Laboratories and coating plants need to shut a turbo, ion or cryo pump off from an ultra-high-vacuum chamber, so that either side can be vented while the other stays clean. They need a pneumatic gate valve that bolts between two CF100 flanges. The operator must see from outside whether it is open or shut. If the air supply fails while the valve is shut, it must stay shut. Service staff must be able to renew its seals and moving parts without taking the body out of the line.

Pressures are brought within 30 mbar before opening. Nothing on the vacuum side may shed oil, plating or paint, or trap gas.

The maker is a vacuum-equipment firm. It has machining, sheet-metal work, welding, a vacuum furnace, surface finishing, clean assembly and leak testing. Outside suppliers offer castings, forgings, mouldings, rubber, springs, heat treatment and catalogue parts.

| Target or limit | Value |
|---|---|
| Yearly volume | 400 |
| Ports, both sides | CF100: 151.6 mm outside, 16 × M8 on 130.2 mm |
| Clear bore when open | 101.6 mm |
| Face to face, to fit existing pump stands | 75.4 mm |
| Overall length / width in use | 520 / 200 mm at most |
| Thickness beyond the port flanges | 90 mm at most |
| Mass | 11 kg at most |
| Air supply | 4 to 5.5 bar, two lines with 2 mm hose |
| Pressure across the shut valve | 1 bar, either way |
| Helium leak, body and seat | below 1 × 10⁻⁹ mbar·l/s |
| Bake-out | 150 °C |
| Life between services | 100,000 cycles |
| Works cost | €1,100 at most |

## Design

**What the port asks of the gate**

1. **Gate size and load.** An O-ring of 104 × 4 mm surrounds the 101.6 mm bore, on a gate of 120 mm. I allow for pressure on a 110 mm circle: 0.1 MPa × π/4 × 110² = 950 N. To leave the bore clear, the gate must move at least 60 + 50.8 = 111 mm.

**A long travel from a short bellows**

2. **Seal the drive with a bellows.** A sliding rod seal would carry air into the vacuum at each stroke. An edge-welded bellows, 44 mm outside, needs no sliding seal.

3. **Fold the drive.** A piston pushing the gate directly needs 111 mm of stroke. At this bellows' proportions (45 mm open for 33.4 mm of stroke) that means a 150 mm bellows and a cylinder 78 mm longer. The valve would be about 650 mm long, against the limit of 520. Instead the stem pushes a lever 29 mm from its pivot. The lever's elbow, at 111 mm, drives a 68 mm lower link, and 33.4 mm of stroke moves the carriage 120.7 mm.

**Sealing without rubbing**

4. **Lift the gate only at the end.** While it travels, a spring holds it down on the carriage, and the O-ring stays 1.0 mm clear of the seat. Two nose rollers on the gate then meet the end wall. The carriage runs on 3.7 mm, and four 10 mm swing links lift the gate 1.8 mm. The O-ring is squeezed 0.8 mm, or 20%, and the metal stays 0.4 mm apart.

5. **Links, not balls on ramps.** I estimate the squeeze at 1,250 N, so seal and pressure together load the gate with 2,200 N. Four 10 mm balls on flat 304 ramps would carry 550 N each, at a contact pressure of (6 × 550 × 110,000² / (π³ × 5²))^⅓ = 3,700 MPa. That dents soft stainless. The most loaded swing link carries about 770 N on a 5 mm dowel over 6 mm: 26 MPa. The links are phosphor bronze on hardened dowels.

**Staying shut without air**

6. **Lock past centre.** Trapping air behind a check valve would last only as long as the piston seal is tight. Here the lever and lower link go 6° beyond straight. The leaning swing links push the carriage back with 2,200 × 2.43 / 9.70 = 550 N, which presses the lever onto its stop. The stop screw and the lower link are both adjustable.

7. **Back the wall at the stop.** With 5.5 bar still on, the screw presses the case with (1,805 N × 24 mm + 62 N × 111 mm) / 37.5 mm = 1,340 N. A 2 mm pad is brazed outside the 3 mm wall there.

8. **Wheels that survive baking.** Four wheels share the 2,200 N. They run 60.3 to 67.1 mm from the centreline, outside the plate's 116.2 mm port hole. Each has a bronze tyre on a 698 ball bearing. From 20 to 150 °C the tyre grows 7.6 × 10⁻⁶ × 19 × 130 = 0.019 mm more than the bearing, so the press fit lets go. A lip and a staked bead keep the tyre on.

**A flat, tight body at this price**

9. **Braze the case from sheet.** A solid blank of 152 × 75.4 × 280 mm weighs 25 kg, most of which would become chips. Two 3 mm plates on a bent rim need far less metal and milling, so the cost limit decides for them. Under vacuum, a 136 mm square panel with fixed edges sees about 0.31 × 0.1 × 136² / 3² = 64 MPa.

10. **Let the rim set the squeeze.** The rim is milled to 27.8 mm and stands in 0.4 mm rebates, which leaves 27 mm between the plates. Each port flange has a spigot through its plate. The end of one is the gate's seat, so no separate seat is needed.

11. **Hang the mechanism on the bonnet.** Twelve M6 screws release it, and the body stays in line. The bonnet's O-ring sits in a dovetail, so it stays put in any mounting position.

**The air end**

12. **A 63 mm piston.** It gives 3,117 mm² × 0.4 MPa = 1,250 N at 4 bar. I estimate that the toggle locks at 1.6 to 1.8 bar when greased. A 40 mm piston has 40% of the area and would need about 4.5 bar. The cylinder, 78 mm outside, fits the thickness limit.

13. **Keep O-rings off the holes.** The bore steps from 73 to 65 to 63 mm with 20° lead-ins. The end plate's ring passes the screw holes without squeeze, and the piston's ring does the same at the inner port when the cylinder is fitted. In service neither ring crosses a hole.

14. **Show the stroke.** A slotted standpipe carries the cylinder, and a wire from the stem moves in the slot.

15. **Fit the cylinder for bake-out.** Its three O-rings are FKM, which costs more than NBR but stands 200 °C; NBR stands only about 100 °C. The PTFE guide ring grows 193 × 107 × 10⁻⁶ × 130 = 2.7 mm longer than its groove. That would close a 2 mm gap, so the gap is 4 mm. The rod bush is soaked with PFPE oil, which stands 150 °C. Its hole in the aluminium grows 5.6 × 10⁻⁶ × 16 × 130 = 0.012 mm more than the bush, and the loosest press fit is only 0.005 mm. Two screwed washers therefore overlap the bush by 1 mm and keep it in.

**Making 400 a year**

- Case plates, rim and pad: laser-cut 304; rim and pad bent; rim edges and plate rebates milled. Bends need an inside radius of at least one thickness.
- Port flanges: turned 304, then drilled and milled. Knife tip and recess are cut in one chucking; the bolt holes and helium grooves follow.
- Body flange, bonnet, pivot block, carriage, gate and clevises: milled 304. Inside corners take stock cutters; each dovetail has a drop hole off the seal line.
- Lever: milled 17-4PH. Pins and axles: turned 17-4PH.
- Stem, rod, bellows foot and cap, standpipe rings: turned 304. Standpipe: sawn 304 tube with a milled slot.
- Tyres, rollers and bushes: turned bronze. Stem links (304) and swing links (bronze): milled and reamed.
- Bellows: 17-4PH diaphragms welded at their edges, then heat-treated.
- Cylinder, end plate and piston: turned 6061-T6; the cylinder is anodised.
- Nameplate: laser-cut and rolled 3003-H14. Indicator wire and gate spring: 304 wire, bent and coiled.
- A flat on the stem vents the bellows, and the gate's drop hole vents its seal groove.

**Bought parts:** FKM O-rings, 698 bearings, dowels, screws, washers, nuts, the lower link's stud, clips, shims, rod bush, guide ring, fittings and the port cap.

**Assembly**

1. Stitch-weld and braze the body; braze the bonnet with its pivot block, and the standpipe with its rings.
2. Weld bellows, foot, cap and stem; leak-test. Fit bush, rod and stem links.
3. Set this unit in the bonnet; pin on the lever.
4. Pin the lower link and then the gate to the carriage, fit wheels and rollers, and connect the link to the lever.
5. Set lower link and stop screw, lay in the bonnet seal, slide the mechanism in and tighten.
6. Press the rod bush into the end plate and screw its washers on. Fit standpipe, end plate, wire, piston, cylinder and fittings.
7. Test the lock without air, leak-test and cap the lower port.

**Check against the brief**

| Target | Verdict |
|---|---|
| CF100 ports | Met: 151.6 mm outside, 16 × M8 on 130.2 mm |
| Clear bore | Met: 101.6 mm; the nearest part, a nose roller, stops 4.8 mm outside it |
| Face to face | Met: 33 + 2 × 21.2 = 75.4 mm |
| Length, width | Met: 465 and 178 mm |
| Thickness beyond ports | Met: 78 mm |
| Mass | Met: 9.7 kg |
| Shut without air | To be tested on each valve: the toggle stands 6° past centre, but the compressed bellows pushes against the lock. The worst case is air on the mechanism's side and vacuum beyond the gate: the 300 N left in the links hold the stem with only 300 × 2.43 / 9.70 × 12.6 / 24 = 39 N, gate spring and friction apart. The bellows' force must be worked out before release; if it is higher, the toggle must go further past centre |
| 4 to 5.5 bar | To be tested; lock estimated at 1.8 bar or less. Two barbs take the 2 mm hoses |
| 1 bar either way | To be tested; pressure toward the seat still leaves about 300 N in the links |
| Leak rate | To be tested |
| 150 °C bake-out | To be tested: cylinder, its threadlocked joints, body and mechanism. The cylinder's FKM rings stand 200 °C, the guide ring keeps 4 − 2.7 = 1.3 mm of its gap, and washers hold the rod bush if its press fit lets go |
| Clean vacuum side | No plating or paint; pins and bearings carry a film of PFPE vacuum grease, so shed oil, trapped gas and outgassing are to be tested |
| 400 a year | Served by cutting, turning and milling; capacity to be tested |
| 100,000 cycles | To be tested, the bellows first |
| Service in line, visible position | Met: twelve screws free the mechanism and its seals from the body; the wire moves 33.4 mm in the slot |
| Works cost | Not costed; parts, brazing, assembly and tests must be priced against the €1,100 before release. Sheet case, shared plates and pins, and catalogue bearings serve it |

**Trade-offs I accept, and points still open**

- Only the shut position locks. Air holds the valve open.
- Until the cylinder has passed its test at 150 °C, it must stay outside the heated zone. Until then the bake-out target isn't proven for the whole valve.
- A 0.1 mm error in case height changes the squeeze by 2.5 percentage points.
- Four wheels on a rigid carriage may not share the load evenly. This is open: bearings and axles must be worked out for two wheels carrying 1,100 N each.
- The cylinder stands 1.3 mm beyond each port face, and the body flange and bonnet 0.3 mm, so a wide flat neighbour could touch them.

design.py (build123d, millimetres) builds the pieces and their assembly, and ends with product, the parts list, where each made piece names the folder of its shop programs. Its other words: bodies: what moves as one, the first standing still; joins: how the copies of a body hold; joints: a tree, each at 0 in the pose drawn; holds_by: the pair that keeps a setting, or hand, or load; flexible: thin and springy; stops: copies that meet at the end of a range; loops: pins that close a linkage; couples: gears, screws, belts and cables; followers: pushed along until they touch; springs: their two ends; order: each copy with the way it comes from, and how far; show: about six seconds of the product at work; stands: false if it is held, hung or bolted down; mounted: what a wall, door or bench holds; part_of: the larger machine; in_place: wound, tied or threaded where it sits; yearly: how many are made in a year; spec: the ratings, loads, sizes and flows of such a product; fills: oil, gas, sand, potting or vacuum in a vessel, not drawn; tolerances: datums, sizes and fits that matter, by piece. Part 1 of 2:

FILE: design.py
"""Pneumatic UHV gate valve, DN100CF."""
from math import acos, atan2, cos, degrees, dist, hypot, radians, sin, sqrt, tan

from build123d import *


# Ports, to the DN100CF standard (ISO 3669)
BORE, FACE_TO_FACE = 101.6, 75.4
CF_OD, CF_PCD, CF_HOLES, CF_THREAD = 151.6, 130.2, 16, 8
CF_RECESS, CF_RECESS_DEPTH = 120.7, 1.3
CF_KNIFE, CF_KNIFE_DEPTH, CF_KNIFE_ANGLE = 115.5, 0.65, 20
CF_KNIFE_R = 0.1  # the tip's radius; diameter and depth count to the sharp corner
LEAK_GROOVE_W, LEAK_GROOVE_DEPTH = 1.5, 1
DEBURR = 0.2  # edge break on recesses, grooves and tapped holes
CF_RELIEF_W = 1
CF_THREAD_L = 16  # the threads end clear of the brazed face
SPIGOT_D, SPIGOT_PLAY = 116, 0.2  # its end is the gate's seat
CAP_WALL, CAP_DEPTH, CAP_RIM_D, CAP_GRIP = 1.3, 14, 168, 0.4
MID = FACE_TO_FACE / 2 + CAP_WALL  # height of the valve's middle plane

# Case
CASE_W, CASE_T, CASE_END_Y, CASE_CORNER_R, CASE_EDGE_R = 142, 33, -64.5, 6, 2
WALL = 3  # two plates on a bent rim
ROOM_X, ROOM_Z, ROOM_END_Y = CASE_W / 2 - WALL, CASE_T / 2 - WALL, CASE_END_Y + WALL
REBATE, REBATE_PLAY = 0.4, 0.2  # the rim's milled edges stand in rebates of the plates
RIM_H = 2 * (ROOM_Z + REBATE)
CF_T = (FACE_TO_FACE - CASE_T) / 2
BRAZE_GAP = 0.1  # on diameters and widths
PAD_Y, PAD_W, PAD_LEG, PAD_T = 156.5, 18.5, 18, 2
STITCH_LEG, STITCH_L, STITCH_PITCH, PORT_STITCH_ARC, PIPE_STITCH_ARC = 1.5, 20, 53, 18, 26  # welds that hold the pieces for the furnace

# Body flange and bonnet
BONNET_W, BONNET_H, BONNET_CORNER_R, EDGE_BREAK = 178, 76, 1.5, 0.5
FLANGE_Y, FLANGE_T, BONNET_T = 199.5, 8, 9.5
BONNET_Y = FLANGE_Y + FLANGE_T
BONNET_TOP_Y = BONNET_Y + BONNET_T
SCREW_PITCH, SCREW_ROW, SCREW_END_X, JACK_OFFSET = 34, 31.75, 84, 16
M6, M6_CORE, M6_CLEAR = 6, 5, 6.6
SOCKET_DEPTH, SOCKET_GAP = 5, 0.1  # the gap is filled with braze all round
RELIEF_W, RELIEF_L, RELIEF_DEPTH = 3, 2.5, 1.5
MOUTH_Y = FLANGE_Y + SOCKET_DEPTH
THROAT_W, THROAT_H, THROAT_R = 140, 28, 3.2
REGISTER_H, REGISTER_PLAY = 2.8, 0.4
SEAL_W, SEAL_H, SEAL_R, SEAL_CORD = 149, 40, 10, 3.5
GROOVE_DEPTH, GROOVE_ANGLE, DOVETAIL_D, DROP_HOLE_D = 2.8, 60, 6.5, 7  # dovetails keep the O-rings of bonnet and gate
DROP_HOLE = (17, 27)
STEM_HOLE_D, FOOT_SEAT_D, FOOT_SEAT_DEPTH = 30, 52, 4
BLOCK_W, BLOCK_T, BLOCK_R, BLOCK_SUNK, BLOCK_GAP, BLOCK_ROOT = 14, 20, 3, 0.8, 8.3, 7.5
BLIND_THREAD, BLIND_DEPTH = 8.5, 10

# Standpipe
AXIS_X = -SCREW_PITCH
RING_D, RING_T, RING_BORE, RING_SOCKET = 76, 6, 46, 4.5  # bore and socket
PIPE_D, PIPE_WALL, PIPE_TOP_Y = 50.8, 1.6, 307
PIPE_Y = BONNET_TOP_Y + RING_T - RING_SOCKET
PIPE_L = PIPE_TOP_Y - RING_T + RING_SOCKET - PIPE_Y
SLOT_Y, SLOT_L, SLOT_W = 262, 74, 10
SIDE_HOLE_Y, SIDE_HOLE_D = 286, 9.5
NAMEPLATE_Y, NAMEPLATE_W, NAMEPLATE_ARC, NAMEPLATE_TURN, NAMEPLATE_T, NAMEPLATE_R = 253, 44, 124, -14, 0.5, 3

# Cylinder
CYL_D, CYL_Y, CYL_L = 78, PIPE_TOP_Y + 0.5, 82
CYL_BORE, CYL_FLOOR, CYL_MOUTH_D, CYL_MOUTH_L, CYL_SEAL_D, CYL_SEAL_END = 63, 4, 73, 14, 65, 25.2
SEAL_LEAD, SEAL_LEAD_ANGLE = 0.7, 20  # lead-in for the O-rings
RADIAL_Y, PORT_YS = 315.5, (330, 382)
PORT_THREAD, PORT_SPOT_D, PORT_SPOT_DEPTH = 5, 10, 0.5
ADAPTER_AF, ADAPTER_L, NPT_D, NPT_L = 13, 12.5, 10.2, 6  # 1/8 NPT
BARB_AF, BARB_NECK, BARB_HEX, BARB_TAIL, BARB_D = 11, 3, 5, 5.5, 2.6
END_T, END_RIM_T, END_BOSS_H, END_SEAL_Z, END_GROOVE_D = 20.4, 14.3, 2, 17.8, 61.8
END_THREAD, END_DEPTH, RADIAL_THREAD, RADIAL_DEPTH = 10.5, 12, 12.5, 15
ROD_SEAL_Z, ROD_GROOVE_D, CORD2_GROOVE_W = 13.5, 15.3, 2.7
ROD_BUSH_D, ROD_BUSH_L, ROD_BUSH_PRESS = 16, 12, 0.03  # r7 as sold
BUSH_SCREW_R, BUSH_SCREW_THREAD, BUSH_SCREW_DEPTH = 13, 12.5, 15  # their washers keep the rod bush in when bake-out loosens its fit
WASHER_D, WASHER_BORE, WASHER_T = 12, 6.4, 1.6  # ISO 7089
PISTON_T, PISTON_H, PISTON_HUB_D, PISTON_NUT_ROOM, PISTON_PILOT_D, PISTON_PILOT_L = 12.5, 18, 30, 22, 9, 3
PISTON_PLAY, PISTON_GROOVE_D, PISTON_GROOVE_W, PISTON_SEAL_Z = 0.5, 58, 4, 9
BAND_ID, BAND_W, BAND_Z, BAND_PLAY, BAND_GAP = 60, 3.9, 3.5, 0.1, 4  # a guide ring keeps the piston off the bore; its gap leaves room to grow at bake-out
SPANNER_HOLE_R, SPANNER_HOLE_D, SPANNER_HOLE_DEPTH = 22, 4, 4  # for a pin spanner
ROD_D, ROD_L, ROD_PILOT_D, ROD_PILOT_L = 12, 84.5, 9, 8
ROD_LEAD_L, ROD_LEAD_ANGLE, ROD_LEAD_R, ROD_TIP_R = 2, 15, 2, 0.2  # at each end a lead-in for the rod's O-ring, to ISO 3601-2, its edges rounded
ROD_LEAD_D = ROD_D - 2 * ROD_LEAD_L * tan(radians(ROD_LEAD_ANGLE))
M8, M8_CORE, M8_RELIEF_D, M8_RELIEF_L, ROD_THREAD_LOW, ROD_THREAD_TOP = 8, 6.8, 6.2, 2.5, 13, 17.5
ROD_KEY, ROD_KEY_L, ROD_KEY_HOLE_D, ROD_KEY_HOLE_L = 4, 4, 4.1, 5.5  # a hexagon key turns the rod in, and holds it for the piston's nut

# Stem and bellows; the stem's sizes count from its pin
PLAY, PILOT_PLAY, LEAD_IN = 0.04, 0.06, 0.3  # the play comes off each shaft or pilot that runs or slips in
STEM_D, STEM_PLAY, STEM_L, STEM_SHOULDER, STEM_NECK_D, STEM_TIP, STEM_TONGUE_L = 20, 0.25, 56.5, 45, 18, 6, 6.5
STEM_THREAD, STEM_DEPTH, VENT_FLAT = 24, 27, 9.3
STEM_PIN_Y = CYL_Y + CYL_L - CYL_FLOOR - PISTON_H - ROD_L - STEM_L
FOOT_H, FOOT_PILOT_H, FOOT_LIP_D, FOOT_PLAY, FOOT_FLOAT = 9.5, 4, 23, 0.1, 0.15
FOOT_SEAL_ID, FOOT_CORD, FOOT_GLAND = 45, 2.5, 1.85
BUSH_D, BUSH_SEAT_L, BUSH_SLEEVE_D, BUSH_L, BUSH_PRESS = 24, 8, 22.5, 20, 0.05
BELLOWS_OD, BELLOWS_ID, BELLOWS_CAP_T, BELLOWS_FOLDS = 44, 24, 2, 22
WELD_LIP_T, WELD_NECK_D = 0.5, 41  # thin lips take the bellows' end welds
BELLOWS_Y = BONNET_TOP_Y + FOOT_H
BELLOWS_L = STEM_PIN_Y + STEM_SHOULDER - BELLOWS_Y
WIRE_D, WIRE_Z, WIRE_REACH, WIRE_JOG, WIRE_END, WIRE_BEND_R, WIRE_THREAD = 3, 53, 58, 9, 78, 3, 4
WIRE_START, WIRE_SUNK = ROD_PILOT_D / 2 + 0.2, 1  # a plain mouth takes the run-out of its thread

# Toggle; every pin, bush and bearing in the vacuum has a film of PFPE vacuum grease
PIVOT = (-58, 194)
LEVER_L, LEVER_W, LEVER_T, HORN_L, HORN_ANGLE, HORN_ROOT = 111, 13, 8, 29, 33, (13, 37)
TONGUE_T, TONGUE_L, HORN_STEP, HUB_T, HUB_L = 4.8, 20, 8, 7.4, 12
PIVOT_BUSH_D, PIVOT_BUSH_L, PIVOT_BUSH_PRESS = 8, 8.1, 0.03
STEM_LINK_L, LOWER_LINK_L, PAST_CENTRE = 18, 68, 6
EYE_R, FORK_T, FORK_GAP, FORK_DEPTH, CLEVIS_L, STUD_L = 5.5, 10, 5, 18, 28, 30
CHEEK_T = (FORK_T - FORK_GAP) / 2
PIN_D, PIN_HEAD_D, PIN_HEAD_T, PIN_END_PLAY, PIN_TIP = 6, 9, 1.2, 0.15, 2
CLIP_D, CLIP_T, CLIP_GROOVE_W = 4, 0.7, 0.75  # DIN 6799
DOWEL_D, GATE_DOWEL_L, ROLLER_DOWEL_L, CARRIAGE_DOWEL_L, NOSE_DOWEL_L, PRONG_DOWEL_L = 5, 16, 24, 28, 32, 50  # ISO 8734 m6
DOWEL_PLAY, DOWEL_SEAT_D, DOWEL_SLIP_D = 0.05, 4.99, 5.03  # stock reamers: for what turns on a dowel, a light press, a slip fit
SET_SCREW_D, SET_SCREW_CORE, SET_SCREW_L, SET_SCREW_X = 4, 3.3, 4, 55.5  # ISO 4026
STOP_D, STOP_L, STOP_FACE, STOP_BOSS = 5, 16, 2.5, 5.5

# Carriage and gate; heights count from the middle plane, lengths from the shut gate's centre
CARRIAGE_X, CARRIAGE_Y, CARRIAGE_LOW, CARRIAGE_TOP, EAR_X, EAR_W, CUTTER_R = 60, 47.5, -12, 5, 66.5, 9, 3.2
NOTCH_Y, NOTCH_X, NOTCH_FLARE, PRONG_X, PRONG_Y, PRONG_ROOT_Y = 17.5, 13, 42, 25, -60, -45
WINDOWS, WINDOW_W, WINDOW_L, WINDOW_R = [(30, -15), (-30, -15)], 32, 34, 6
LINK_X, LINK_Y, SWING_L, SWING_W, SWING_T, SWING_SLOT = 42, 26, 10, 8, 6, 6.4
SWING_PIVOT_Z, RISE_OPEN, RISE_SHUT = -7.2, 7.9, 9.7
LEAN_OPEN, LEAN_SHUT = (sqrt(SWING_L**2 - rise**2) for rise in (RISE_OPEN, RISE_SHUT))
GATE_PIN_Z, OVERRUN = SWING_PIVOT_Z + RISE_OPEN, LEAN_OPEN - LEAN_SHUT
RECESS_Y, RECESS_W, RECESS_L, SWING_SLOT_L = 22, 18, 27, 26
GATE_DROP = 8  # the gate is laid on so far ahead, clear of the free spring, and pushed back to be pinned
GATE_D, GATE_FACE_Z, GATE_BACK_Z, LUG_Z, LUG_W, LUG_L, NOSE_LUG_W = 120, 11.3, 6.5, -3.5, 16, 8.4, 7
GATE_SEAL_ID, GATE_CORD, GATE_GROOVE_FLOOR, GATE_DROP_HOLE_X = 104, 4, 6.8, 46
GATE_SEAL_R = (GATE_SEAL_ID + GATE_CORD) / 2
BEARING_BORE, BEARING_D, BEARING_T, BEARING_RINGS, BEARING_PRESS, SHIM_T = 8, 19, 6, (11.5, 12), 0.01, 0.3  # ball bearing 698
WHEEL_D, WHEEL_T, WHEEL_LIP_D, WHEEL_Y = 26.6, 6.8, 17, 22
WHEEL_Z = WHEEL_D / 2 - ROOM_Z
WHEEL_SEAT_D, STAKE_D = BEARING_D - BEARING_PRESS, 20.2  # the bearing's seat, and the ring punch that closes it
AXLE_SEAT_D, AXLE_PRESS, AXLE_SEAT_L, AXLE_PLAY, AXLE_HEAD_D, AXLE_HEAD_T = 6, 0.025, 8, 0.01, 11, 1
AXLE_RUN_L = SHIM_T + BEARING_T + 0.05
ROLLER_D, ROLLER_T, ROLLER_PLAY = 11, 6, 0.3
ROLLER_X, ROLLER_Y = ROOM_X - ROLLER_PLAY - ROLLER_D / 2, CARRIAGE_Y - EAR_W / 2
ROLLER_Z, NOSE_Y = (CARRIAGE_LOW + CARRIAGE_TOP) / 2, ROOM_END_Y + ROLLER_D / 2
ROLLER_SLOT_AT, ROLLER_SLOT_D = (72, 53), 40
SPRING_D, SPRING_WIRE, SPRING_FREE, SPRING_LUG_Y, SPRING_SEAT_Y = 9, 1.2, 39, -18, 10
SPRING_L = SPRING_SEAT_Y - SPRING_LUG_Y + OVERRUN
CHANNEL_W, CHANNEL_END_Y, CHANNEL_Z, SPRING_LUG_W = 10, -38, -4, 8


def toward(start, length, angle):
    return start[0] + length * cos(radians(angle)), start[1] + length * sin(radians(angle))


def bearing(a, b):
    return degrees(atan2(b[1] - a[1], b[0] - a[0]))


def triangle_angle(a, b, opposite):
    return degrees(acos((a * a + b * b - opposite * opposite) / (2 * a * b)))


# The linkage when open, with the piston against the cylinder's end
STEM_PIN = (AXIS_X, STEM_PIN_Y)
LEVER_OPEN = bearing(PIVOT, STEM_PIN) - triangle_angle(HORN_L, dist(PIVOT, STEM_PIN), STEM_LINK_L) - HORN_ANGLE
HORN = toward(PIVOT, HORN_L, LEVER_OPEN + HORN_ANGLE)
ELBOW = toward(PIVOT, LEVER_L, LEVER_OPEN)
EYE = (0, ELBOW[1] - sqrt(LOWER_LINK_L**2 - ELBOW[0] ** 2))
# The linkage when shut, past centre and with the stop screw on the wall
REACH = hypot(*toward((LEVER_L, 0), LOWER_LINK_L, PAST_CENTRE))
EYE_Y = PIVOT[1] - sqrt(REACH**2 - PIVOT[0] ** 2)
LEVER_SHUT = bearing(PIVOT, (0, EYE_Y)) - triangle_angle(LEVER_L, REACH, LOWER_LINK_L)
HORN_SHUT = toward(PIVOT, HORN_L, LEVER_SHUT + HORN_ANGLE)
STROKE = STEM_PIN_Y - HORN_SHUT[1] - sqrt(STEM_LINK_L**2 - (HORN_SHUT[0] - AXIS_X) ** 2)
TRAVEL = EYE[1] - EYE_Y
SWING_OPEN = degrees(acos(RISE_OPEN / SWING_L))  # from upright; even there the gate's metal stays off the seat
STOP_SEAT = Rot(0, 0, -LEVER_SHUT) * Pos(STOP_FACE, PAD_Y - PIVOT[1])  # on the lever; x runs along the screw

# Patterns
QUARTERS = [(1, 1), (-1, 1), (-1, -1), (1, -1)]
BONNET_SCREWS = [(k * SCREW_PITCH, s * SCREW_ROW) for k in range(-2, 3) for s in (1, -1)] + [(s * SCREW_END_X, 0) for s in (1, -1)]
JACK_HOLES = [(s * SCREW_END_X, -s * JACK_OFFSET) for s in (1, -1)]
BLIND_SCREWS = [(AXIS_X + s * SCREW_ROW, 0) for s in (1, -1)]
RADIAL_ANGLES = (45, 135, 225, 315)
REAR_LINKS = [(s * LINK_X, LINK_Y) for s in (1, -1)]
RECESSES = [(s * LINK_X, RECESS_Y) for s in (1, -1)]
NOSE_ROLLERS = [(s * (NOSE_LUG_W + SWING_SLOT) / 2, NOSE_Y) for s in (1, -1)]
LINK_SEATS = [(s * (NOSE_LUG_W + 3 * SWING_SLOT) / 2, NOSE_Y) for s in (1, -1)] + REAR_LINKS
GATE_LUGS = [(x, y, LUG_W) for x, y in REAR_LINKS] + [(0, NOSE_Y, NOSE_LUG_W)]
PRONG_GAP = NOSE_LUG_W + 4 * SWING_SLOT
SET_SCREWS = [Plane((s * SET_SCREW_X, LINK_Y + LEAN_SHUT, SWING_PIVOT_Z), z_dir=(0, 0, 1)) for s in (1, -1)] + [
    Plane((s * (PRONG_X + PRONG_GAP / 2) / 2, NOSE_Y + LEAN_SHUT, SWING_PIVOT_Z), z_dir=(0, -1, 0)) for s in (1, -1)]  # on the dowels' axes
ROLLER_SEATS = [(sx * ROLLER_X, sy * ROLLER_Y) for sx, sy in QUARTERS]
UP = (Align.CENTER, Align.CENTER, Align.MIN)
CUT = Mode.SUBTRACT


def barrel(d, z0, z1, mode=Mode.ADD):
    """A cylinder along z at each current location."""
    with Locations((0, 0, min(z0, z1))):
        Cylinder(d / 2, abs(z1 - z0), align=UP, mode=mode)


def cross_hole(d, length, start, way):
    with Locations(Plane(start, z_dir=way)):
        barrel(d, 0, length, CUT)


def rim(builder, d, *heights):
    """The round edges of one diameter at the given heights."""
    circles = builder.edges().filter_by(GeomType.CIRCLE)
    return [e for e in circles if abs(2 * e.radius - d) < 0.001 and any(abs(e.arc_center.Z - z) < 0.001 for z in heights)]


def end_outlines(builder):
    """The outer edges of a plate's two faces."""
    faces = builder.faces().filter_by(Plane.XY).sort_by(Axis.Z)
    return faces[0].outer_wire().edges() + faces[-1].outer_wire().edges()


def dovetail(floor):
    """Section of a groove that keeps its O-ring, as (distance from its middle, depth)."""
    mouth = floor / 2 - GROOVE_DEPTH / tan(radians(GROOVE_ANGLE))
    return [(-mouth, 0), (-floor / 2, GROOVE_DEPTH), (floor / 2, GROOVE_DEPTH), (mouth, 0)]


# Body

def case_outline(inset=0):
    with BuildSketch() as outline:
        with Locations((0, CASE_END_Y + inset)):
            Rectangle(CASE_W - 2 * inset, MOUTH_Y - CASE_END_Y - inset, align=(Align.CENTER, Align.MIN))
        fillet(outline.vertices().group_by(Axis.Y)[0], CASE_CORNER_R - inset)
    return outline.sketch


def make_case_plate():
    with BuildPart() as plate:
        extrude(Pos(0, 0, REBATE) * case_outline(), amount=WALL - REBATE)
        fillet(plate.edges().group_by(Axis.Z)[-1].sort_by(Axis.Y)[:-1], CASE_EDGE_R)
        extrude(case_outline(WALL + REBATE_PLAY), amount=REBATE)
        Hole((SPIGOT_D + SPIGOT_PLAY) / 2)
    return plate.part


def make_channel(width, leg, t, radius, length):
    """A strip bent to a U: the outside of its back lies on y = 0, the legs point to +y."""
    with BuildPart() as channel:
        for inset, mode in ((0, Mode.ADD), (t, CUT)):
            with BuildSketch() as outline:
                with Locations((0, inset)):
                    Rectangle(width - 2 * inset, leg, align=(Align.CENTER, Align.MIN))
                fillet(outline.vertices().group_by(Axis.Y)[0], radius - inset)
            extrude(amount=length / 2, both=True, mode=mode)
    return channel.part


def make_case_rim():
    return make_channel(CASE_W, MOUTH_Y - CASE_END_Y, WALL, CASE_CORNER_R, RIM_H)


def make_edge_pad():
    """Backs the wall where the stop screw lands."""
    return make_channel(CASE_T + 2 * PAD_T, PAD_LEG + PAD_T, PAD_T, CASE_EDGE_R + PAD_T, PAD_W)


def flank_depth(radius):
    return CF_KNIFE_DEPTH + (radius - CF_KNIFE / 2) * tan(radians(CF_KNIFE_ANGLE))


def gasket_seat():
    """Section of the CF gasket's recess with its knife edge, as (radius, height)."""
    floor, knife, wall = CF_T - CF_RECESS_DEPTH, CF_KNIFE / 2, CF_RECESS / 2
    relief, foot = wall - CF_RELIEF_W, CF_T - flank_depth(wall)
    return [(BORE / 2, CF_T), (BORE / 2, floor), (knife, floor), (knife, CF_T - CF_KNIFE_DEPTH),
            (relief, CF_T - flank_depth(relief)), (relief, foot), (wall, foot), (wall, CF_T)]


def make_port_flange():
    with BuildPart() as flange:
        barrel(CF_OD, 0, CF_T)
        barrel(SPIGOT_D, -WALL, 0)
        Hole(BORE / 2)
        with BuildSketch(Plane.XZ):
            Polygon(*gasket_seat(), align=None)
        revolve(axis=Axis.Z, mode=CUT)
        chamfer(rim(flange, CF_OD, 0, CF_T) + rim(flange, BORE, -WALL, CF_T - CF_RECESS_DEPTH) + rim(flange, SPIGOT_D, -WALL), EDGE_BREAK)
        chamfer(rim(flange, CF_RECESS, CF_T), DEBURR)
        fillet(rim(flange, CF_KNIFE, CF_T - CF_KNIFE_DEPTH), CF_KNIFE_R)
        with Locations((0, 0, CF_T)):
            with PolarLocations(CF_PCD / 2, CF_HOLES):
                CounterSinkHole(CF_THREAD / 2, CF_THREAD / 2 + DEBURR, CF_THREAD_L, counter_sink_angle=90)
                Hole(M8_CORE / 2)
            with PolarLocations(CF_PCD / 2 + 3, 2, 180 / CF_HOLES):
                Box(18, LEAK_GROOVE_W, 2 * LEAK_GROOVE_DEPTH, mode=CUT)
        chamfer(flange.edges().filter_by(GeomType.LINE).group_by(Axis.Z)[-1], DEBURR)
    return flange.part


def reliefs():
    """Centre lines of the slanted reliefs in the corners of the case's socket."""
    return [[(sx * (CASE_W / 2 + k), sy * (CASE_T / 2 + k)) for k in (-RELIEF_W / 2, RELIEF_L)] for sx, sy in QUARTERS]


def relief_slots():
    return [SlotCenterPoint((Vector(start) + Vector(end)) / 2, end, RELIEF_W) for start, end in reliefs()]


def case_socket():
    return RectangleRounded(CASE_W + 2 * SOCKET_GAP, CASE_T + 2 * SOCKET_GAP, CASE_EDGE_R + SOCKET_GAP)


def make_body_flange():
    socket, slots = case_socket(), relief_slots()
    with BuildPart() as flange:
        with BuildSketch():
            RectangleRounded(BONNET_W, BONNET_H, BONNET_CORNER_R)
        extrude(amount=FLANGE_T)
        chamfer(end_outlines(flange), EDGE_BREAK)
        extrude(socket, amount=SOCKET_DEPTH, mode=CUT)
        with BuildSketch():  # the reliefs hold the filler; the lap under them is unbroken
            add(slots)
        extrude(amount=RELIEF_DEPTH, mode=CUT)
        with BuildSketch():
            RectangleRounded(THROAT_W, THROAT_H, THROAT_R)
        extrude(amount=FLANGE_T, mode=CUT)
        ends = flange.faces().filter_by(Plane.XY).sort_by(Axis.Z)
        chamfer(ends[0].inner_wires()[0].edges() + ends[-1].inner_wires()[0].edges(), LEAD_IN)
        with Locations(*BONNET_SCREWS, *JACK_HOLES):
            Hole(M6 / 2)
        chamfer(rim(flange, M6, 0, FLANGE_T), DEBURR)
    return flange.part


# Bonnet and standpipe

def seal_track():
    return RectangleRounded(SEAL_W, SEAL_H, SEAL_R).wire()


def make_bonnet():
    track, groove = seal_track(), dovetail(DOVETAIL_D)
    with BuildPart() as bonnet:
        with BuildSketch():
            RectangleRounded(BONNET_W, BONNET_H, BONNET_CORNER_R)
        extrude(amount=BONNET_T)
        chamfer(end_outlines(bonnet), EDGE_BREAK)
        with BuildSketch():  # register in the body flange's throat
            RectangleRounded(THROAT_W - REGISTER_PLAY, THROAT_H - REGISTER_PLAY, THROAT_R)
        extrude(amount=-REGISTER_H)
        with BuildSketch(Plane.YZ), Locations((SEAL_H / 2, 0)):
            Polygon(*groove, align=None)
        sweep(path=track, mode=CUT)
        with BuildSketch(Plane.XZ.offset(-DROP_HOLE[1])), Locations((DROP_HOLE[0], 0)):  # the cutter's way in, from outside the seal
            Polygon(*groove, align=None)
        extrude(amount=DROP_HOLE[1] - SEAL_H / 2, dir=(0, -1, 0), mode=CUT)
        with Locations(DROP_HOLE):
            barrel(DROP_HOLE_D, 0, GROOVE_DEPTH, CUT)
        with BuildSketch(Plane.XY.offset(-REGISTER_H)):
            with Locations((PIVOT[0], 0)):
                RectangleRounded(BLOCK_W + BRAZE_GAP, BLOCK_T + BRAZE_GAP, BLOCK_R)
        extrude(amount=BLOCK_SUNK, mode=CUT)
        with Locations((AXIS_X, 0, BONNET_T)):
            CounterBoreHole(STEM_HOLE_D / 2, FOOT_SEAT_D / 2, FOOT_SEAT_DEPTH)
        with Locations(*BONNET_SCREWS):
            Hole(M6_CLEAR / 2)
        with Locations(*BLIND_SCREWS):
            barrel(M6, BONNET_T - BLIND_THREAD, BONNET_T, CUT)
            barrel(M6_CORE, BONNET_T - BLIND_DEPTH, BONNET_T, CUT)
    return bonnet.part


BLOCK_TOP = BONNET_Y - REGISTER_H + BLOCK_SUNK - PIVOT[1]


def make_pivot_block():
    """A fork under the bonnet, round the lever's pin"""
    with BuildPart() as block:
        with BuildSketch(Plane.XY.offset(-BLOCK_W / 2)):
            RectangleRounded(BLOCK_W, BLOCK_T, BLOCK_R)
        extrude(amount=BLOCK_W / 2 + BLOCK_TOP)
        Box(BLOCK_W, BLOCK_GAP, 2 * BLOCK_ROOT, mode=CUT)
        with Locations(Plane.XZ.offset(BLOCK_T / 2)):
            CounterSinkHole(PIN_D / 2, PIN_D / 2 + LEAD_IN, counter_sink_angle=90)
    return block.part


def make_bellows_foot():
    """The standpipe's ring, which it centres, holds it down on its O-ring; it comes out with bellows and stem"""
    with BuildPart() as foot:
        barrel(FOOT_SEAL_ID, -FOOT_SEAT_DEPTH, 0)
        barrel(FOOT_SEAT_D - FOOT_PLAY, FOOT_GLAND - FOOT_SEAT_DEPTH, -FOOT_FLOAT)
        barrel(RING_BORE - PILOT_PLAY, -FOOT_FLOAT, FOOT_PILOT_H)
        barrel(WELD_NECK_D, FOOT_PILOT_H, FOOT_H)
        barrel(BELLOWS_OD, FOOT_H - WELD_LIP_T, FOOT_H)
        Hole(FOOT_LIP_D / 2)
        barrel(BUSH_D, -FOOT_SEAT_DEPTH, BUSH_SEAT_L, CUT)
        chamfer(rim(foot, RING_BORE - PILOT_PLAY, FOOT_PILOT_H) + rim(foot, BUSH_D, -FOOT_SEAT_DEPTH), EDGE_BREAK)
    return foot.part


def make_stem_bush():
    """Pressed in from below; its sleeve reaches into the bellows, so that the stem's round never leaves it"""
    with BuildPart() as bush:
        barrel(BUSH_D + BUSH_PRESS, 0, BUSH_SEAT_L)
        barrel(BUSH_SLEEVE_D, 0, BUSH_L)
        Hole(STEM_D / 2)
        chamfer(rim(bush, STEM_D, 0, BUSH_L) + rim(bush, BUSH_D + BUSH_PRESS, 0, BUSH_SEAT_L), LEAD_IN)
    return bush.part


def make_sleeve(outer, inner, length):
    with BuildPart() as sleeve:
        barrel(outer, 0, length)
        Hole(inner / 2)
    return sleeve.part


def make_bellows():
    return make_sleeve(BELLOWS_OD, BELLOWS_ID, BELLOWS_L)


def make_bellows_cap():
    with BuildPart() as cap:
        barrel(BELLOWS_OD, 0, WELD_LIP_T)
        barrel(WELD_NECK_D, 0, BELLOWS_CAP_T)
        Hole(STEM_NECK_D / 2)
    return cap.part


def make_standpipe():
    with BuildPart() as pipe:
        add(make_sleeve(PIPE_D, PIPE_D - 2 * PIPE_WALL, PIPE_L))
        with BuildSketch(Plane.YZ):
            with Locations((0, SLOT_Y - PIPE_Y)):
                SlotOverall(SLOT_L, SLOT_W, rotation=90)
        extrude(amount=PIPE_D, mode=CUT)
        cross_hole(SIDE_HOLE_D, PIPE_D, (0, 0, SIDE_HOLE_Y - PIPE_Y), (0, -1, 0))
    return pipe.part


def make_standpipe_ring():
    with BuildPart() as ring:
        barrel(RING_D, 0, RING_T)
        with Locations((0, 0, RING_T)):
            CounterBoreHole(RING_BORE / 2, (PIPE_D + BRAZE_GAP) / 2, RING_SOCKET)
        chamfer(rim(ring, RING_D, 0, RING_T), EDGE_BREAK)
        with PolarLocations(SCREW_ROW, 4):
            Hole(M6_CLEAR / 2)
    return ring.part


def make_nameplate():
    with BuildPart() as plate:
        with BuildSketch(Plane.XZ.rotated((0, 0, -NAMEPLATE_ARC / 2))):
            with Locations(((PIPE_D + NAMEPLATE_T) / 2, 0)):
                Rectangle(NAMEPLATE_T, NAMEPLATE_W)
        revolve(axis=Axis.Z, revolution_arc=NAMEPLATE_ARC)
        fillet(plate.edges().sort_by(SortBy.LENGTH)[:4], NAMEPLATE_R)
    return plate.part


# Actuator

def make_stem():
    with BuildPart() as stem:
        barrel(STEM_D - STEM_PLAY, -STEM_TIP, STEM_SHOULDER)
        barrel(STEM_NECK_D - PLAY, STEM_SHOULDER, STEM_L)
        barrel(ROD_PILOT_D, STEM_L - ROD_PILOT_L, STEM_L, CUT)
        barrel(M8, STEM_L - STEM_THREAD, STEM_L, CUT)
        barrel(M8_CORE, STEM_L - STEM_DEPTH, STEM_L, CUT)
        chamfer(rim(stem, STEM_D - STEM_PLAY, STEM_SHOULDER) + rim(stem, STEM_NECK_D - PLAY, STEM_L), LEAD_IN)
        with GridLocations(0, STEM_D + TONGUE_T, 1, 2):  # tongue
            Box(STEM_D, STEM_D, 2 * STEM_TONGUE_L, mode=CUT)
        with Locations((0, -VENT_FLAT - STEM_D / 2, 0)):  # flat that vents the bellows past the bush
            Box(STEM_D, STEM_D, STEM_SHOULDER, align=UP, mode=CUT)
        with Locations(Plane.XZ.offset(TONGUE_T / 2)):
            CounterSinkHole(PIN_D / 2, PIN_D / 2 + LEAD_IN, counter_sink_angle=90)
        cross_hole(WIRE_D, STEM_D, (0, 0, WIRE_Z), (1, 0, 0))
        cross_hole(WIRE_D + DOWEL_PLAY, STEM_D, (STEM_NECK_D / 2 - WIRE_SUNK, 0, WIRE_Z), (1, 0, 0))
    return stem.part


def make_indicator_wire():
    """Shows the stroke; its thread lies wholly inside the stem"""
    with BuildPart() as wire:
        with BuildLine() as path:
            FilletPolyline((WIRE_START, 0), (WIRE_REACH, 0), (WIRE_REACH, WIRE_JOG), (WIRE_END, WIRE_JOG), radius=WIRE_BEND_R)
        with BuildSketch(Plane.YZ.offset(WIRE_START)):
            Circle(WIRE_D / 2)
        sweep(path=path.line)
    return wire.part


def make_piston_rod():
    with BuildPart() as rod:
        barrel(ROD_D - PLAY, ROD_LEAD_L, ROD_L - ROD_LEAD_L)
        with Locations(Pos(0, 0, ROD_LEAD_L) * Rot(180, 0, 0), Pos(0, 0, ROD_L - ROD_LEAD_L)):
            Cone((ROD_D - PLAY) / 2, (ROD_LEAD_D - PLAY) / 2, ROD_LEAD_L, align=UP)
        fillet(rim(rod, ROD_D - PLAY, ROD_LEAD_L, ROD_L - ROD_LEAD_L), ROD_LEAD_R)
        fillet(rim(rod, ROD_LEAD_D - PLAY, 0, ROD_L), ROD_TIP_R)
        barrel(ROD_PILOT_D - PLAY, -ROD_PILOT_L + EDGE_BREAK, 0)
        low, top = -ROD_PILOT_L - ROD_THREAD_LOW, ROD_L + ROD_THREAD_TOP
        barrel(M8_RELIEF_D, low, top)
        barrel(M8, low, -ROD_PILOT_L + EDGE_BREAK - M8_RELIEF_L)
        barrel(PISTON_PILOT_D - PLAY, ROD_L, ROD_L + PISTON_PILOT_L)
        barrel(M8, ROD_L + PISTON_PILOT_L + M8_RELIEF_L, top)
        chamfer(rim(rod, M8, low, top), 0.8)
        chamfer(rim(rod, ROD_PILOT_D - PLAY, -ROD_PILOT_L + EDGE_BREAK), EDGE_BREAK)
        barrel(ROD_KEY_HOLE_D, top - ROD_KEY_HOLE_L, top, CUT)
        with BuildSketch(Plane.XY.offset(top)):
            RegularPolygon(ROD_KEY / 2, 6, major_radius=False)
        extrude(amount=-ROD_KEY_L, mode=CUT)
    return rod.part


def make_piston():
    """Its hub meets the cylinder's end and keeps the outer port clear"""
    with BuildPart() as piston:
        barrel(CYL_BORE - PISTON_PLAY, 0, PISTON_T)
        barrel(PISTON_HUB_D, PISTON_T, PISTON_H)
        with BuildSketch(Plane.XZ):
            with Locations((PISTON_GROOVE_D / 2, PISTON_SEAL_Z), (BAND_ID / 2, BAND_Z)):
                Rectangle(CYL_BORE, PISTON_GROOVE_W, align=(Align.MIN, Align.CENTER))
        revolve(axis=Axis.Z, mode=CUT)
        with Locations((0, 0, PISTON_H)):
            CounterBoreHole(M8 / 2, PISTON_NUT_ROOM / 2, PISTON_H - PISTON_T)
        barrel(PISTON_PILOT_D, 0, PISTON_PILOT_L + EDGE_BREAK, CUT)
        with PolarLocations(SPANNER_HOLE_R, 2):
            barrel(SPANNER_HOLE_D, PISTON_T - SPANNER_HOLE_DEPTH, PISTON_T, CUT)
        chamfer(rim(piston, CYL_BORE - PISTON_PLAY, 0, PISTON_T), EDGE_BREAK)
    return piston.part


def make_end_plate():
    with BuildPart() as plate:
        barrel(CYL_MOUTH_D - 2 * PILOT_PLAY, 0, END_RIM_T)
        barrel(CYL_SEAL_D - PILOT_PLAY, 0, END_T)
        barrel(RING_BORE - PILOT_PLAY, -END_BOSS_H, 0)
        Hole(ROD_D / 2 + 0.1)
        barrel(ROD_BUSH_D, -END_BOSS_H, ROD_BUSH_L - END_BOSS_H, CUT)
        with BuildSketch(Plane.XZ):
            with Locations((END_GROOVE_D / 2, END_SEAL_Z)):
                Rectangle(CYL_D, CORD2_GROOVE_W, align=(Align.MIN, Align.CENTER))
            with Locations((0, ROD_SEAL_Z)):
                Rectangle(ROD_GROOVE_D / 2, CORD2_GROOVE_W, align=(Align.MIN, Align.CENTER))
        revolve(axis=Axis.Z, mode=CUT)
        chamfer(rim(plate, CYL_MOUTH_D - 2 * PILOT_PLAY, END_RIM_T) + rim(plate, CYL_SEAL_D - PILOT_PLAY, END_T) + rim(plate, RING_BORE - PILOT_PLAY, -END_BOSS_H), LEAD_IN)
        with PolarLocations(SCREW_ROW, 4):
            barrel(M6, 0, END_THREAD, CUT)
            barrel(M6_CORE, 0, END_DEPTH, CUT)
        with PolarLocations(BUSH_SCREW_R, 2):
            barrel(M6, -END_BOSS_H, BUSH_SCREW_THREAD - END_BOSS_H, CUT)
            barrel(M6_CORE, -END_BOSS_H, BUSH_SCREW_DEPTH - END_BOSS_H, CUT)
        for angle in RADIAL_ANGLES:
            start, way = (*toward((0, 0), CYL_MOUTH_D / 2, angle), RADIAL_Y - PIPE_TOP_Y), toward((0, 0), -1, angle)
            cross_hole(M6, RADIAL_THREAD, start, way)
            cross_hole(M6_CORE, RADIAL_DEPTH, start, way)
    return plate.part


def make_cylinder():
    """Its bore narrows in steps, so that no O-ring is squeezed while it passes a cross hole"""
    slope = tan(radians(SEAL_LEAD_ANGLE))
    with BuildPart() as cup:
        barrel(CYL_D, 0, CYL_L)
        barrel(CYL_BORE, 0, CYL_L - CYL_FLOOR, CUT)
        barrel(CYL_MOUTH_D, 0, CYL_MOUTH_L, CUT)
        barrel(CYL_SEAL_D, 0, CYL_SEAL_END, CUT)
        for z, wide, narrow in ((CYL_MOUTH_L, CYL_SEAL_D / 2 + SEAL_LEAD, CYL_SEAL_D / 2), (CYL_SEAL_END, CYL_SEAL_D / 2, CYL_BORE / 2)):
            with Locations((0, 0, z)):
                Cone(wide, narrow, (wide - narrow) / slope, align=UP, mode=CUT)
        chamfer(rim(cup, CYL_D, CYL_L), 1)
        chamfer(rim(cup, CYL_MOUTH_D, 0) + rim(cup, CYL_D, 0), EDGE_BREAK)
        for angle in RADIAL_ANGLES:
            cross_hole(M6_CLEAR, CYL_D, (0, 0, RADIAL_Y - CYL_Y), toward((0, 0), 1, angle))
        for y in PORT_YS:
            cross_hole(PORT_THREAD, CYL_D, (0, 0, y - CYL_Y), (1, 0, 0))
            cross_hole(PORT_SPOT_D, CYL_D, (CYL_D / 2 - PORT_SPOT_DEPTH, 0, y - CYL_Y), (1, 0, 0))
    return cup.part


# Toggle

def make_stem_link():
    with BuildPart() as link:
        with BuildSketch(), Locations((STEM_LINK_L / 2, 0)):
            SlotCenterToCenter(STEM_LINK_L, 2 * EYE_R)
            with GridLocations(STEM_LINK_L, 0, 2, 1):
                Circle(PIN_D / 2, mode=CUT)
        extrude(amount=CHEEK_T)
    return link.part


HORN_EYE = toward((0, 0), HORN_L, HORN_ANGLE)


def lever_outline():
    """A bar with a horn for the stem links and a slanted seat for the stop screw's nut."""
    seat = [(STOP_SEAT * Pos(x, y)).position for x, y in ((0, 2 * STOP_BOSS), (0, -STOP_BOSS), (8, -3 * STOP_BOSS))]
    with BuildSketch() as outline:
        with Locations((LEVER_L / 2, 0)):
            SlotCenterToCenter(LEVER_L, LEVER_W)
        Polygon(*[(x, LEVER_W / 4) for x in HORN_ROOT], toward(HORN_EYE, EYE_R, 35), toward(HORN_EYE, EYE_R, 155), align=None)
        Polygon(*[(p.X, p.Y) for p in seat], align=None)
        with Locations(HORN_EYE):
            Circle(EYE_R)
        fillet([v for v in outline.vertices() if abs(abs(v.Y) - LEVER_W / 2) < 0.001 and 1 < v.X < LEVER_L - 1], 6)
    return outline.sketch


def make_lever():
    with BuildPart() as lever:
        extrude(lever_outline(), amount=LEVER_T / 2, both=True)
        with Locations((0, 0, LEVER_T / 2), (0, 0, -LEVER_T / 2)):  # horn and elbow are tongues
            with Locations((0, HORN_STEP)):
                Box(LEVER_L, HORN_L, LEVER_T - TONGUE_T, align=(Align.MIN, Align.MIN, Align.CENTER), mode=CUT)
            with Locations((LEVER_L, 0)):
                Box(2 * TONGUE_L, 2 * LEVER_W, LEVER_T - TONGUE_T, mode=CUT)
            Box(2 * HUB_L, 2 * LEVER_W, LEVER_T - HUB_T, mode=CUT)  # the hub is faced, so that only its bush touches the fork
        Hole(PIVOT_BUSH_D / 2)
        with Locations(HORN_EYE, (LEVER_L, 0)):
            Hole(PIN_D / 2)
        cross_hole(STOP_D, 2 * LEVER_W, STOP_SEAT.position, STOP_SEAT.x_axis.direction)
    return lever.part


def make_pivot_bush():
    return make_disc(PIVOT_BUSH_D + PIVOT_BUSH_PRESS, PIN_D + DOWEL_PLAY, PIVOT_BUSH_L)


def make_clevis():
    """One half of the lower link, whose length is set on a stud."""
    with BuildPart() as clevis:
        with BuildSketch():
            Circle(EYE_R)
            Rectangle(CLEVIS_L, 2 * EYE_R, align=(Align.MIN, Align.CENTER))
        extrude(amount=FORK_T / 2, both=True)
        Box(2 * FORK_DEPTH, 2 * EYE_R, FORK_GAP, mode=CUT)
        Hole(PIN_D / 2)
        cross_hole(M6, CLEVIS_L - FORK_DEPTH, (CLEVIS_L, 0, 0), (-1, 0, 0))
    return clevis.part


def make_pin(fork):
    """A headed pin through a fork of that thickness, grooved for a DIN 6799 clip."""
    grip = fork + PIN_END_PLAY
    with BuildPart() as pin:
        barrel(PIN_HEAD_D, 0, PIN_HEAD_T)
        barrel(PIN_D - PLAY, -grip, 0)
        barrel(CLIP_D, -grip - PIN_TIP, 0)
        barrel(PIN_D - PLAY, -grip - PIN_TIP, -grip - CLIP_GROOVE_W)
        chamfer(rim(pin, PIN_D - PLAY, -grip - PIN_TIP), LEAD_IN)
    return pin.part


def make_link_pin():
    return make_pin(FORK_T)


def make_pivot_pin():
    return make_pin(BLOCK_T)


# Carriage and gate

def carriage_outline():
    with BuildSketch() as outline:
        Rectangle(2 * CARRIAGE_X, 2 * CARRIAGE_Y)
        with GridLocations(0, 2 * ROLLER_Y, 1, 2):  # ears for the side rollers
            Rectangle(2 * EAR_X, EAR_W)
        Polygon((-NOTCH_X, NOTCH_Y), (NOTCH_X, NOTCH_Y), (NOTCH_FLARE, CARRIAGE_Y), (-NOTCH_FLARE, CARRIAGE_Y), align=None, mode=CUT)
        with Locations((0, PRONG_Y)):  # two prongs hold the front swing links
            Rectangle(2 * PRONG_X, PRONG_ROOT_Y - PRONG_Y, align=(Align.CENTER, Align.MIN))
            Rectangle(PRONG_GAP, PRONG_ROOT_Y - PRONG_Y, align=(Align.CENTER, Align.MIN), mode=CUT)
        fillet([v for v in outline.vertices() if PRONG_Y + 1 < v.Y < CARRIAGE_Y - 1 and abs(v.X) < EAR_X - 1], CUTTER_R)
        fillet([v for v in outline.vertices() if abs(v.X) > EAR_X - 0.001], CUTTER_R)
    return outline.sketch


def carriage_tongue():
    """The lower link is pinned to it."""
    with BuildSketch() as tongue:
        with Locations((0, NOTCH_Y)):
            Rectangle(2 * NOTCH_X, 2, align=(Align.CENTER, Align.MAX))
            Rectangle(2 * EYE_R, EYE_Y - NOTCH_Y, align=(Align.CENTER, Align.MIN))
        fillet([v for v in tongue.vertices() if dist((abs(v.X), v.Y), (EYE_R, NOTCH_Y)) < 0.001], CUTTER_R)
        with Locations((0, EYE_Y)):
            Circle(EYE_R)
    return tongue.sketch


def spring_channel():
    """A channel, and across its end the spring's flat seat."""
    return [Pos(0, (SPRING_SEAT_Y + CHANNEL_END_Y) / 2) * RectangleRounded(CHANNEL_W, SPRING_SEAT_Y - CHANNEL_END_Y, CUTTER_R),
            Pos(0, SPRING_SEAT_Y - CUTTER_R) * SlotCenterToCenter(CHANNEL_W, 2 * CUTTER_R)]


def make_carriage():
    height, channel = CARRIAGE_TOP - CARRIAGE_LOW, spring_channel()
    with BuildPart() as carriage:
        extrude(Pos(0, 0, CARRIAGE_LOW) * carriage_outline(), amount=height)
        extrude(carriage_tongue(), amount=TONGUE_T / 2, both=True)
        with BuildSketch(), Locations(*WINDOWS):
            RectangleRounded(WINDOW_W, WINDOW_L, WINDOW_R)
        extrude(amount=height, both=True, mode=CUT)
        with BuildSketch(Plane.XY.offset(LUG_Z)), Locations(*RECESSES):  # the gate's lugs rest in these
            RectangleRounded(RECESS_W, RECESS_L, CUTTER_R)
        extrude(amount=height, mode=CUT)
        with BuildSketch(), Locations(*RECESSES):
            SlotOverall(SWING_SLOT_L, SWING_SLOT, rotation=90)
        extrude(amount=height, both=True, mode=CUT)
        with BuildSketch(Plane.XY.offset(CHANNEL_Z)):
            add(channel)
        extrude(amount=height, mode=CUT)
        with Locations(*[(sx * ROLLER_SLOT_AT[0], sy * ROLLER_SLOT_AT[1], ROLLER_Z) for sx, sy in QUARTERS]):
            Cylinder(ROLLER_SLOT_D / 2, SWING_SLOT, mode=CUT)
        with Locations(*[(x, y, CARRIAGE_TOP) for x, y in ROLLER_SEATS]):
            CounterSinkHole(DOWEL_SEAT_D / 2, DOWEL_D / 2 + LEAD_IN, counter_sink_angle=90)
        with Locations((0, EYE_Y, TONGUE_T / 2)):
            CounterSinkHole(PIN_D / 2, PIN_D / 2 + LEAD_IN, counter_sink_angle=90)
        for y in (LINK_Y, NOSE_Y):
            cross_hole(DOWEL_SLIP_D, 2 * CARRIAGE_X, (-CARRIAGE_X, y + LEAN_SHUT, SWING_PIVOT_Z), (1, 0, 0))
        with Locations(*SET_SCREWS):
            barrel(SET_SCREW_D, 0, height, CUT)
        for sx, sy in QUARTERS:
            cross_hole(AXLE_SEAT_D, CARRIAGE_X - LINK_X, (sx * CARRIAGE_X, sy * WHEEL_Y, WHEEL_Z), (-sx, 0, 0))
    return carriage.part

def make_gate():
    with BuildPart() as gate:
        barrel(GATE_D, GATE_BACK_Z, GATE_FACE_Z)
        chamfer(rim(gate, GATE_D, GATE_FACE_Z), EDGE_BREAK)
        with BuildSketch(Plane.XZ):
            Polygon(*[(GATE_SEAL_R + r, GATE_FACE_Z - depth) for r, depth in dovetail(GATE_GROOVE_FLOOR)], align=None)
        revolve(axis=Axis.Z, mode=CUT)
        with BuildSketch(Plane.YZ.offset(GATE_DROP_HOLE_X)):  # the cutter's way in, from inside the seal; it vents the groove
            Polygon(*[(y, GATE_FACE_Z - depth) for y, depth in dovetail(DOVETAIL_D)], align=None)
        extrude(amount=GATE_SEAL_R - GATE_DROP_HOLE_X, dir=(1, 0, 0), mode=CUT)
        with Locations((GATE_DROP_HOLE_X, 0, GATE_FACE_Z)):
            barrel(DROP_HOLE_D, -GROOVE_DEPTH, 0, CUT)
        with BuildSketch(Plane.XY.offset(LUG_Z)):
            for x, y, width in GATE_LUGS:
                with Locations((x, y)):
                    Rectangle(width, LUG_L)
            with Locations(*REAR_LINKS):
                Rectangle(SWING_SLOT, LUG_L, mode=CUT)
            with Locations((0, SPRING_LUG_Y)):
                Rectangle(SPRING_LUG_W, SWING_T, align=(Align.CENTER, Align.MAX))
            Circle(GATE_D / 2, mode=Mode.INTERSECT)
        extrude(amount=GATE_BACK_Z - LUG_Z)
        for x, y, width in GATE_LUGS:
            side = -1 if x < 0 else 1
            with Locations(Plane((x + side * width / 2, y, GATE_PIN_Z), z_dir=(side, 0, 0))):
                CounterSinkHole(DOWEL_SEAT_D / 2, DOWEL_D / 2 + LEAD_IN, width, counter_sink_angle=90)
    return gate.part


def make_swing_link():
    with BuildPart() as link:
        with BuildSketch(), Locations((SWING_L / 2, 0)):
            SlotCenterToCenter(SWING_L, SWING_W)
            with GridLocations(SWING_L, 0, 2, 1):
                Circle((DOWEL_D + DOWEL_PLAY) / 2, mode=CUT)
        extrude(amount=SWING_T / 2, both=True)
    return link.part


def make_disc(d, bore, t):
    with BuildPart() as disc:
        Cylinder(d / 2, t)
        Hole(bore / 2)
        chamfer(rim(disc, d, t / 2, -t / 2), LEAD_IN)
    return disc.part


def make_wheel_blank():
    """A tyre, pressed on its ball bearing up to a lip."""
    with BuildPart() as wheel:
        barrel(WHEEL_D, 0, WHEEL_T)
        Hole(WHEEL_LIP_D / 2)
        barrel(WHEEL_SEAT_D, 0, BEARING_T, CUT)
        chamfer(rim(wheel, WHEEL_D, 0, WHEEL_T) + rim(wheel, WHEEL_SEAT_D, 0), LEAD_IN)
    return wheel.part


def make_wheel():
    """Ring-staked over the bearing's other corner, so that the tyre stays on when bake-out loosens its fit."""
    with BuildPart() as wheel:
        add(make_wheel_blank())
        for d, mode in ((WHEEL_SEAT_D, Mode.ADD), (STAKE_D, CUT)):  # the bead, and the punch's groove
            with BuildSketch(Plane.XZ), Locations((d / 2, 0)):
                Polygon((-LEAD_IN, 0), (LEAD_IN, 0), (0, LEAD_IN), align=None)
            revolve(axis=Axis.Z, mode=mode)
    return wheel.part


def make_roller():
    return make_disc(ROLLER_D, DOWEL_D + DOWEL_PLAY, ROLLER_T)


def make_axle():
    with BuildPart() as axle:
        barrel(AXLE_SEAT_D + AXLE_PRESS, -AXLE_SEAT_L, 0)
        barrel(BEARING_BORE - AXLE_PLAY, 0, AXLE_RUN_L)
        barrel(AXLE_HEAD_D, AXLE_RUN_L, AXLE_RUN_L + AXLE_HEAD_T)
        chamfer(rim(axle, AXLE_SEAT_D + AXLE_PRESS, -AXLE_SEAT_L) + rim(axle, BEARING_BORE - AXLE_PLAY, 0), LEAD_IN)
    return axle.part


def make_gate_spring():
    return make_sleeve(SPRING_D, SPRING_D - 2 * SPRING_WIRE, SPRING_L)


# Bought parts

def make_screw(d, length):
    """ISO 4762, with a knurled head"""
    head, key = {5: (8.5, 4), 6: (10, 5)}[d]
    with BuildPart() as screw:
        barrel(head, 0, d)
        barrel(d, -length, 0)
        chamfer(rim(screw, head, d) + rim(screw, d, -length), EDGE_BREAK)
        with BuildSketch(Plane.XY.offset(d)):
            RegularPolygon(key / 2, 6, major_radius=False)
        extrude(amount=-0.55 * d, mode=CUT)
        with BuildSketch(Plane.XY.offset(1)), PolarLocations(head / 2, 30):
            RegularPolygon(0.25, 4)
        extrude(amount=d, mode=CUT)
    return screw.part


def make_set_screw():
    """ISO 4026"""
    with BuildPart() as screw:
        add(make_dowel(SET_SCREW_D, -SET_SCREW_L))
        with BuildSketch():
            RegularPolygon(SET_SCREW_D / 4, 6, major_radius=False)
        extrude(amount=-SET_SCREW_L / 2, mode=CUT)
    return screw.part


def make_nut(d):
    """ISO 4035"""
    with BuildPart() as nut:
        with BuildSketch():
            RegularPolygon({5: 8, 6: 10, 8: 13}[d] / 2, 6, major_radius=False)
            Circle(d / 2, mode=CUT)
        extrude(amount=d / 2)
    return nut.part


def make_dowel(d, length):
    """A dowel on z = 0, or with a negative length a stud below it."""
    with BuildPart() as dowel:
        barrel(d, 0, length)
        chamfer(dowel.edges().filter_by(GeomType.CIRCLE), EDGE_BREAK)
    return dowel.part


def make_clip():
    """DIN 6799"""
    with BuildPart() as clip:
        with BuildSketch():
            Circle(4.5)
            Circle(CLIP_D / 2, mode=CUT)
            Rectangle(5, 3.4, align=(Align.MIN, Align.CENTER), mode=CUT)
        extrude(amount=CLIP_T)
    return clip.part


def make_o_ring(bore, cord):
    with BuildPart() as ring:
        Torus((bore + cord) / 2, cord / 2)
    return ring.part


def make_bonnet_seal():
    track = seal_track()
    with BuildPart() as seal:
        with BuildSketch(Plane.YZ):
            with Locations((SEAL_H / 2, 0)):
                Circle(SEAL_CORD / 2)
        sweep(path=track)
    return seal.part


def make_guide_ring():
    with BuildPart() as ring:
        add(make_sleeve(CYL_BORE - BAND_PLAY, BAND_ID, BAND_W))
        with Locations((CYL_BORE / 2, 0)):
            Box(BAND_W, BAND_GAP, 3 * BAND_W, mode=CUT)
    return ring.part


def make_bearing_outer():
    with BuildPart() as ring:
        add(make_sleeve(BEARING_D, BEARING_RINGS[1], BEARING_T))
        chamfer(rim(ring, BEARING_D, 0, BEARING_T), LEAD_IN)
    return ring.part


def make_port_adapter():
    with BuildPart() as adapter:
        with BuildSketch(Plane.XY.offset(0.6)):
            RegularPolygon(ADAPTER_AF / 2, 6, major_radius=False)
        extrude(amount=ADAPTER_L - 0.6)
        with BuildSketch(Plane.XZ):
            Polygon((ADAPTER_AF / 2, ADAPTER_L), (ADAPTER_AF, ADAPTER_L - 4), (ADAPTER_AF, ADAPTER_L), align=None)
        revolve(axis=Axis.Z, mode=CUT)
        barrel(PORT_SPOT_D - 1, 0, 0.6)
        barrel(PORT_THREAD, -5, 0)
        with Locations((0, 0, ADAPTER_L)):
            CounterBoreHole(1.25, NPT_D / 2, NPT_L + 3)
    return adapter.part


def make_hose_barb():
    with BuildPart() as barb:
        with BuildSketch():
            RegularPolygon(BARB_AF / 2, 6, major_radius=False)
        extrude(amount=BARB_HEX)
        barrel(NPT_D, -BARB_NECK - NPT_L, 0)
        barrel(BARB_D - 0.6, BARB_HEX, BARB_HEX + BARB_TAIL)
        with Locations(*[(0, 0, BARB_HEX + BARB_TAIL - 1.4 * k) for k in (1, 2, 3)]):
            Cone(BARB_D / 2, BARB_D / 2 - 0.3, 1.4, align=UP)
        Hole(0.6)
    return barb.part


def make_port_cap():
    with BuildPart() as cap:
        barrel(CF_OD + 2 * CAP_WALL, 0, CAP_WALL + CAP_DEPTH)
        barrel(CAP_RIM_D, CAP_DEPTH, CAP_WALL + CAP_DEPTH)
        barrel(CF_OD - CAP_GRIP, CAP_WALL, CAP_WALL + CAP_DEPTH, CUT)
        fillet(rim(cap, CF_OD + 2 * CAP_WALL, 0), CAP_WALL)
        barrel(5, CAP_WALL, CAP_WALL + 0.3)
    return cap.part
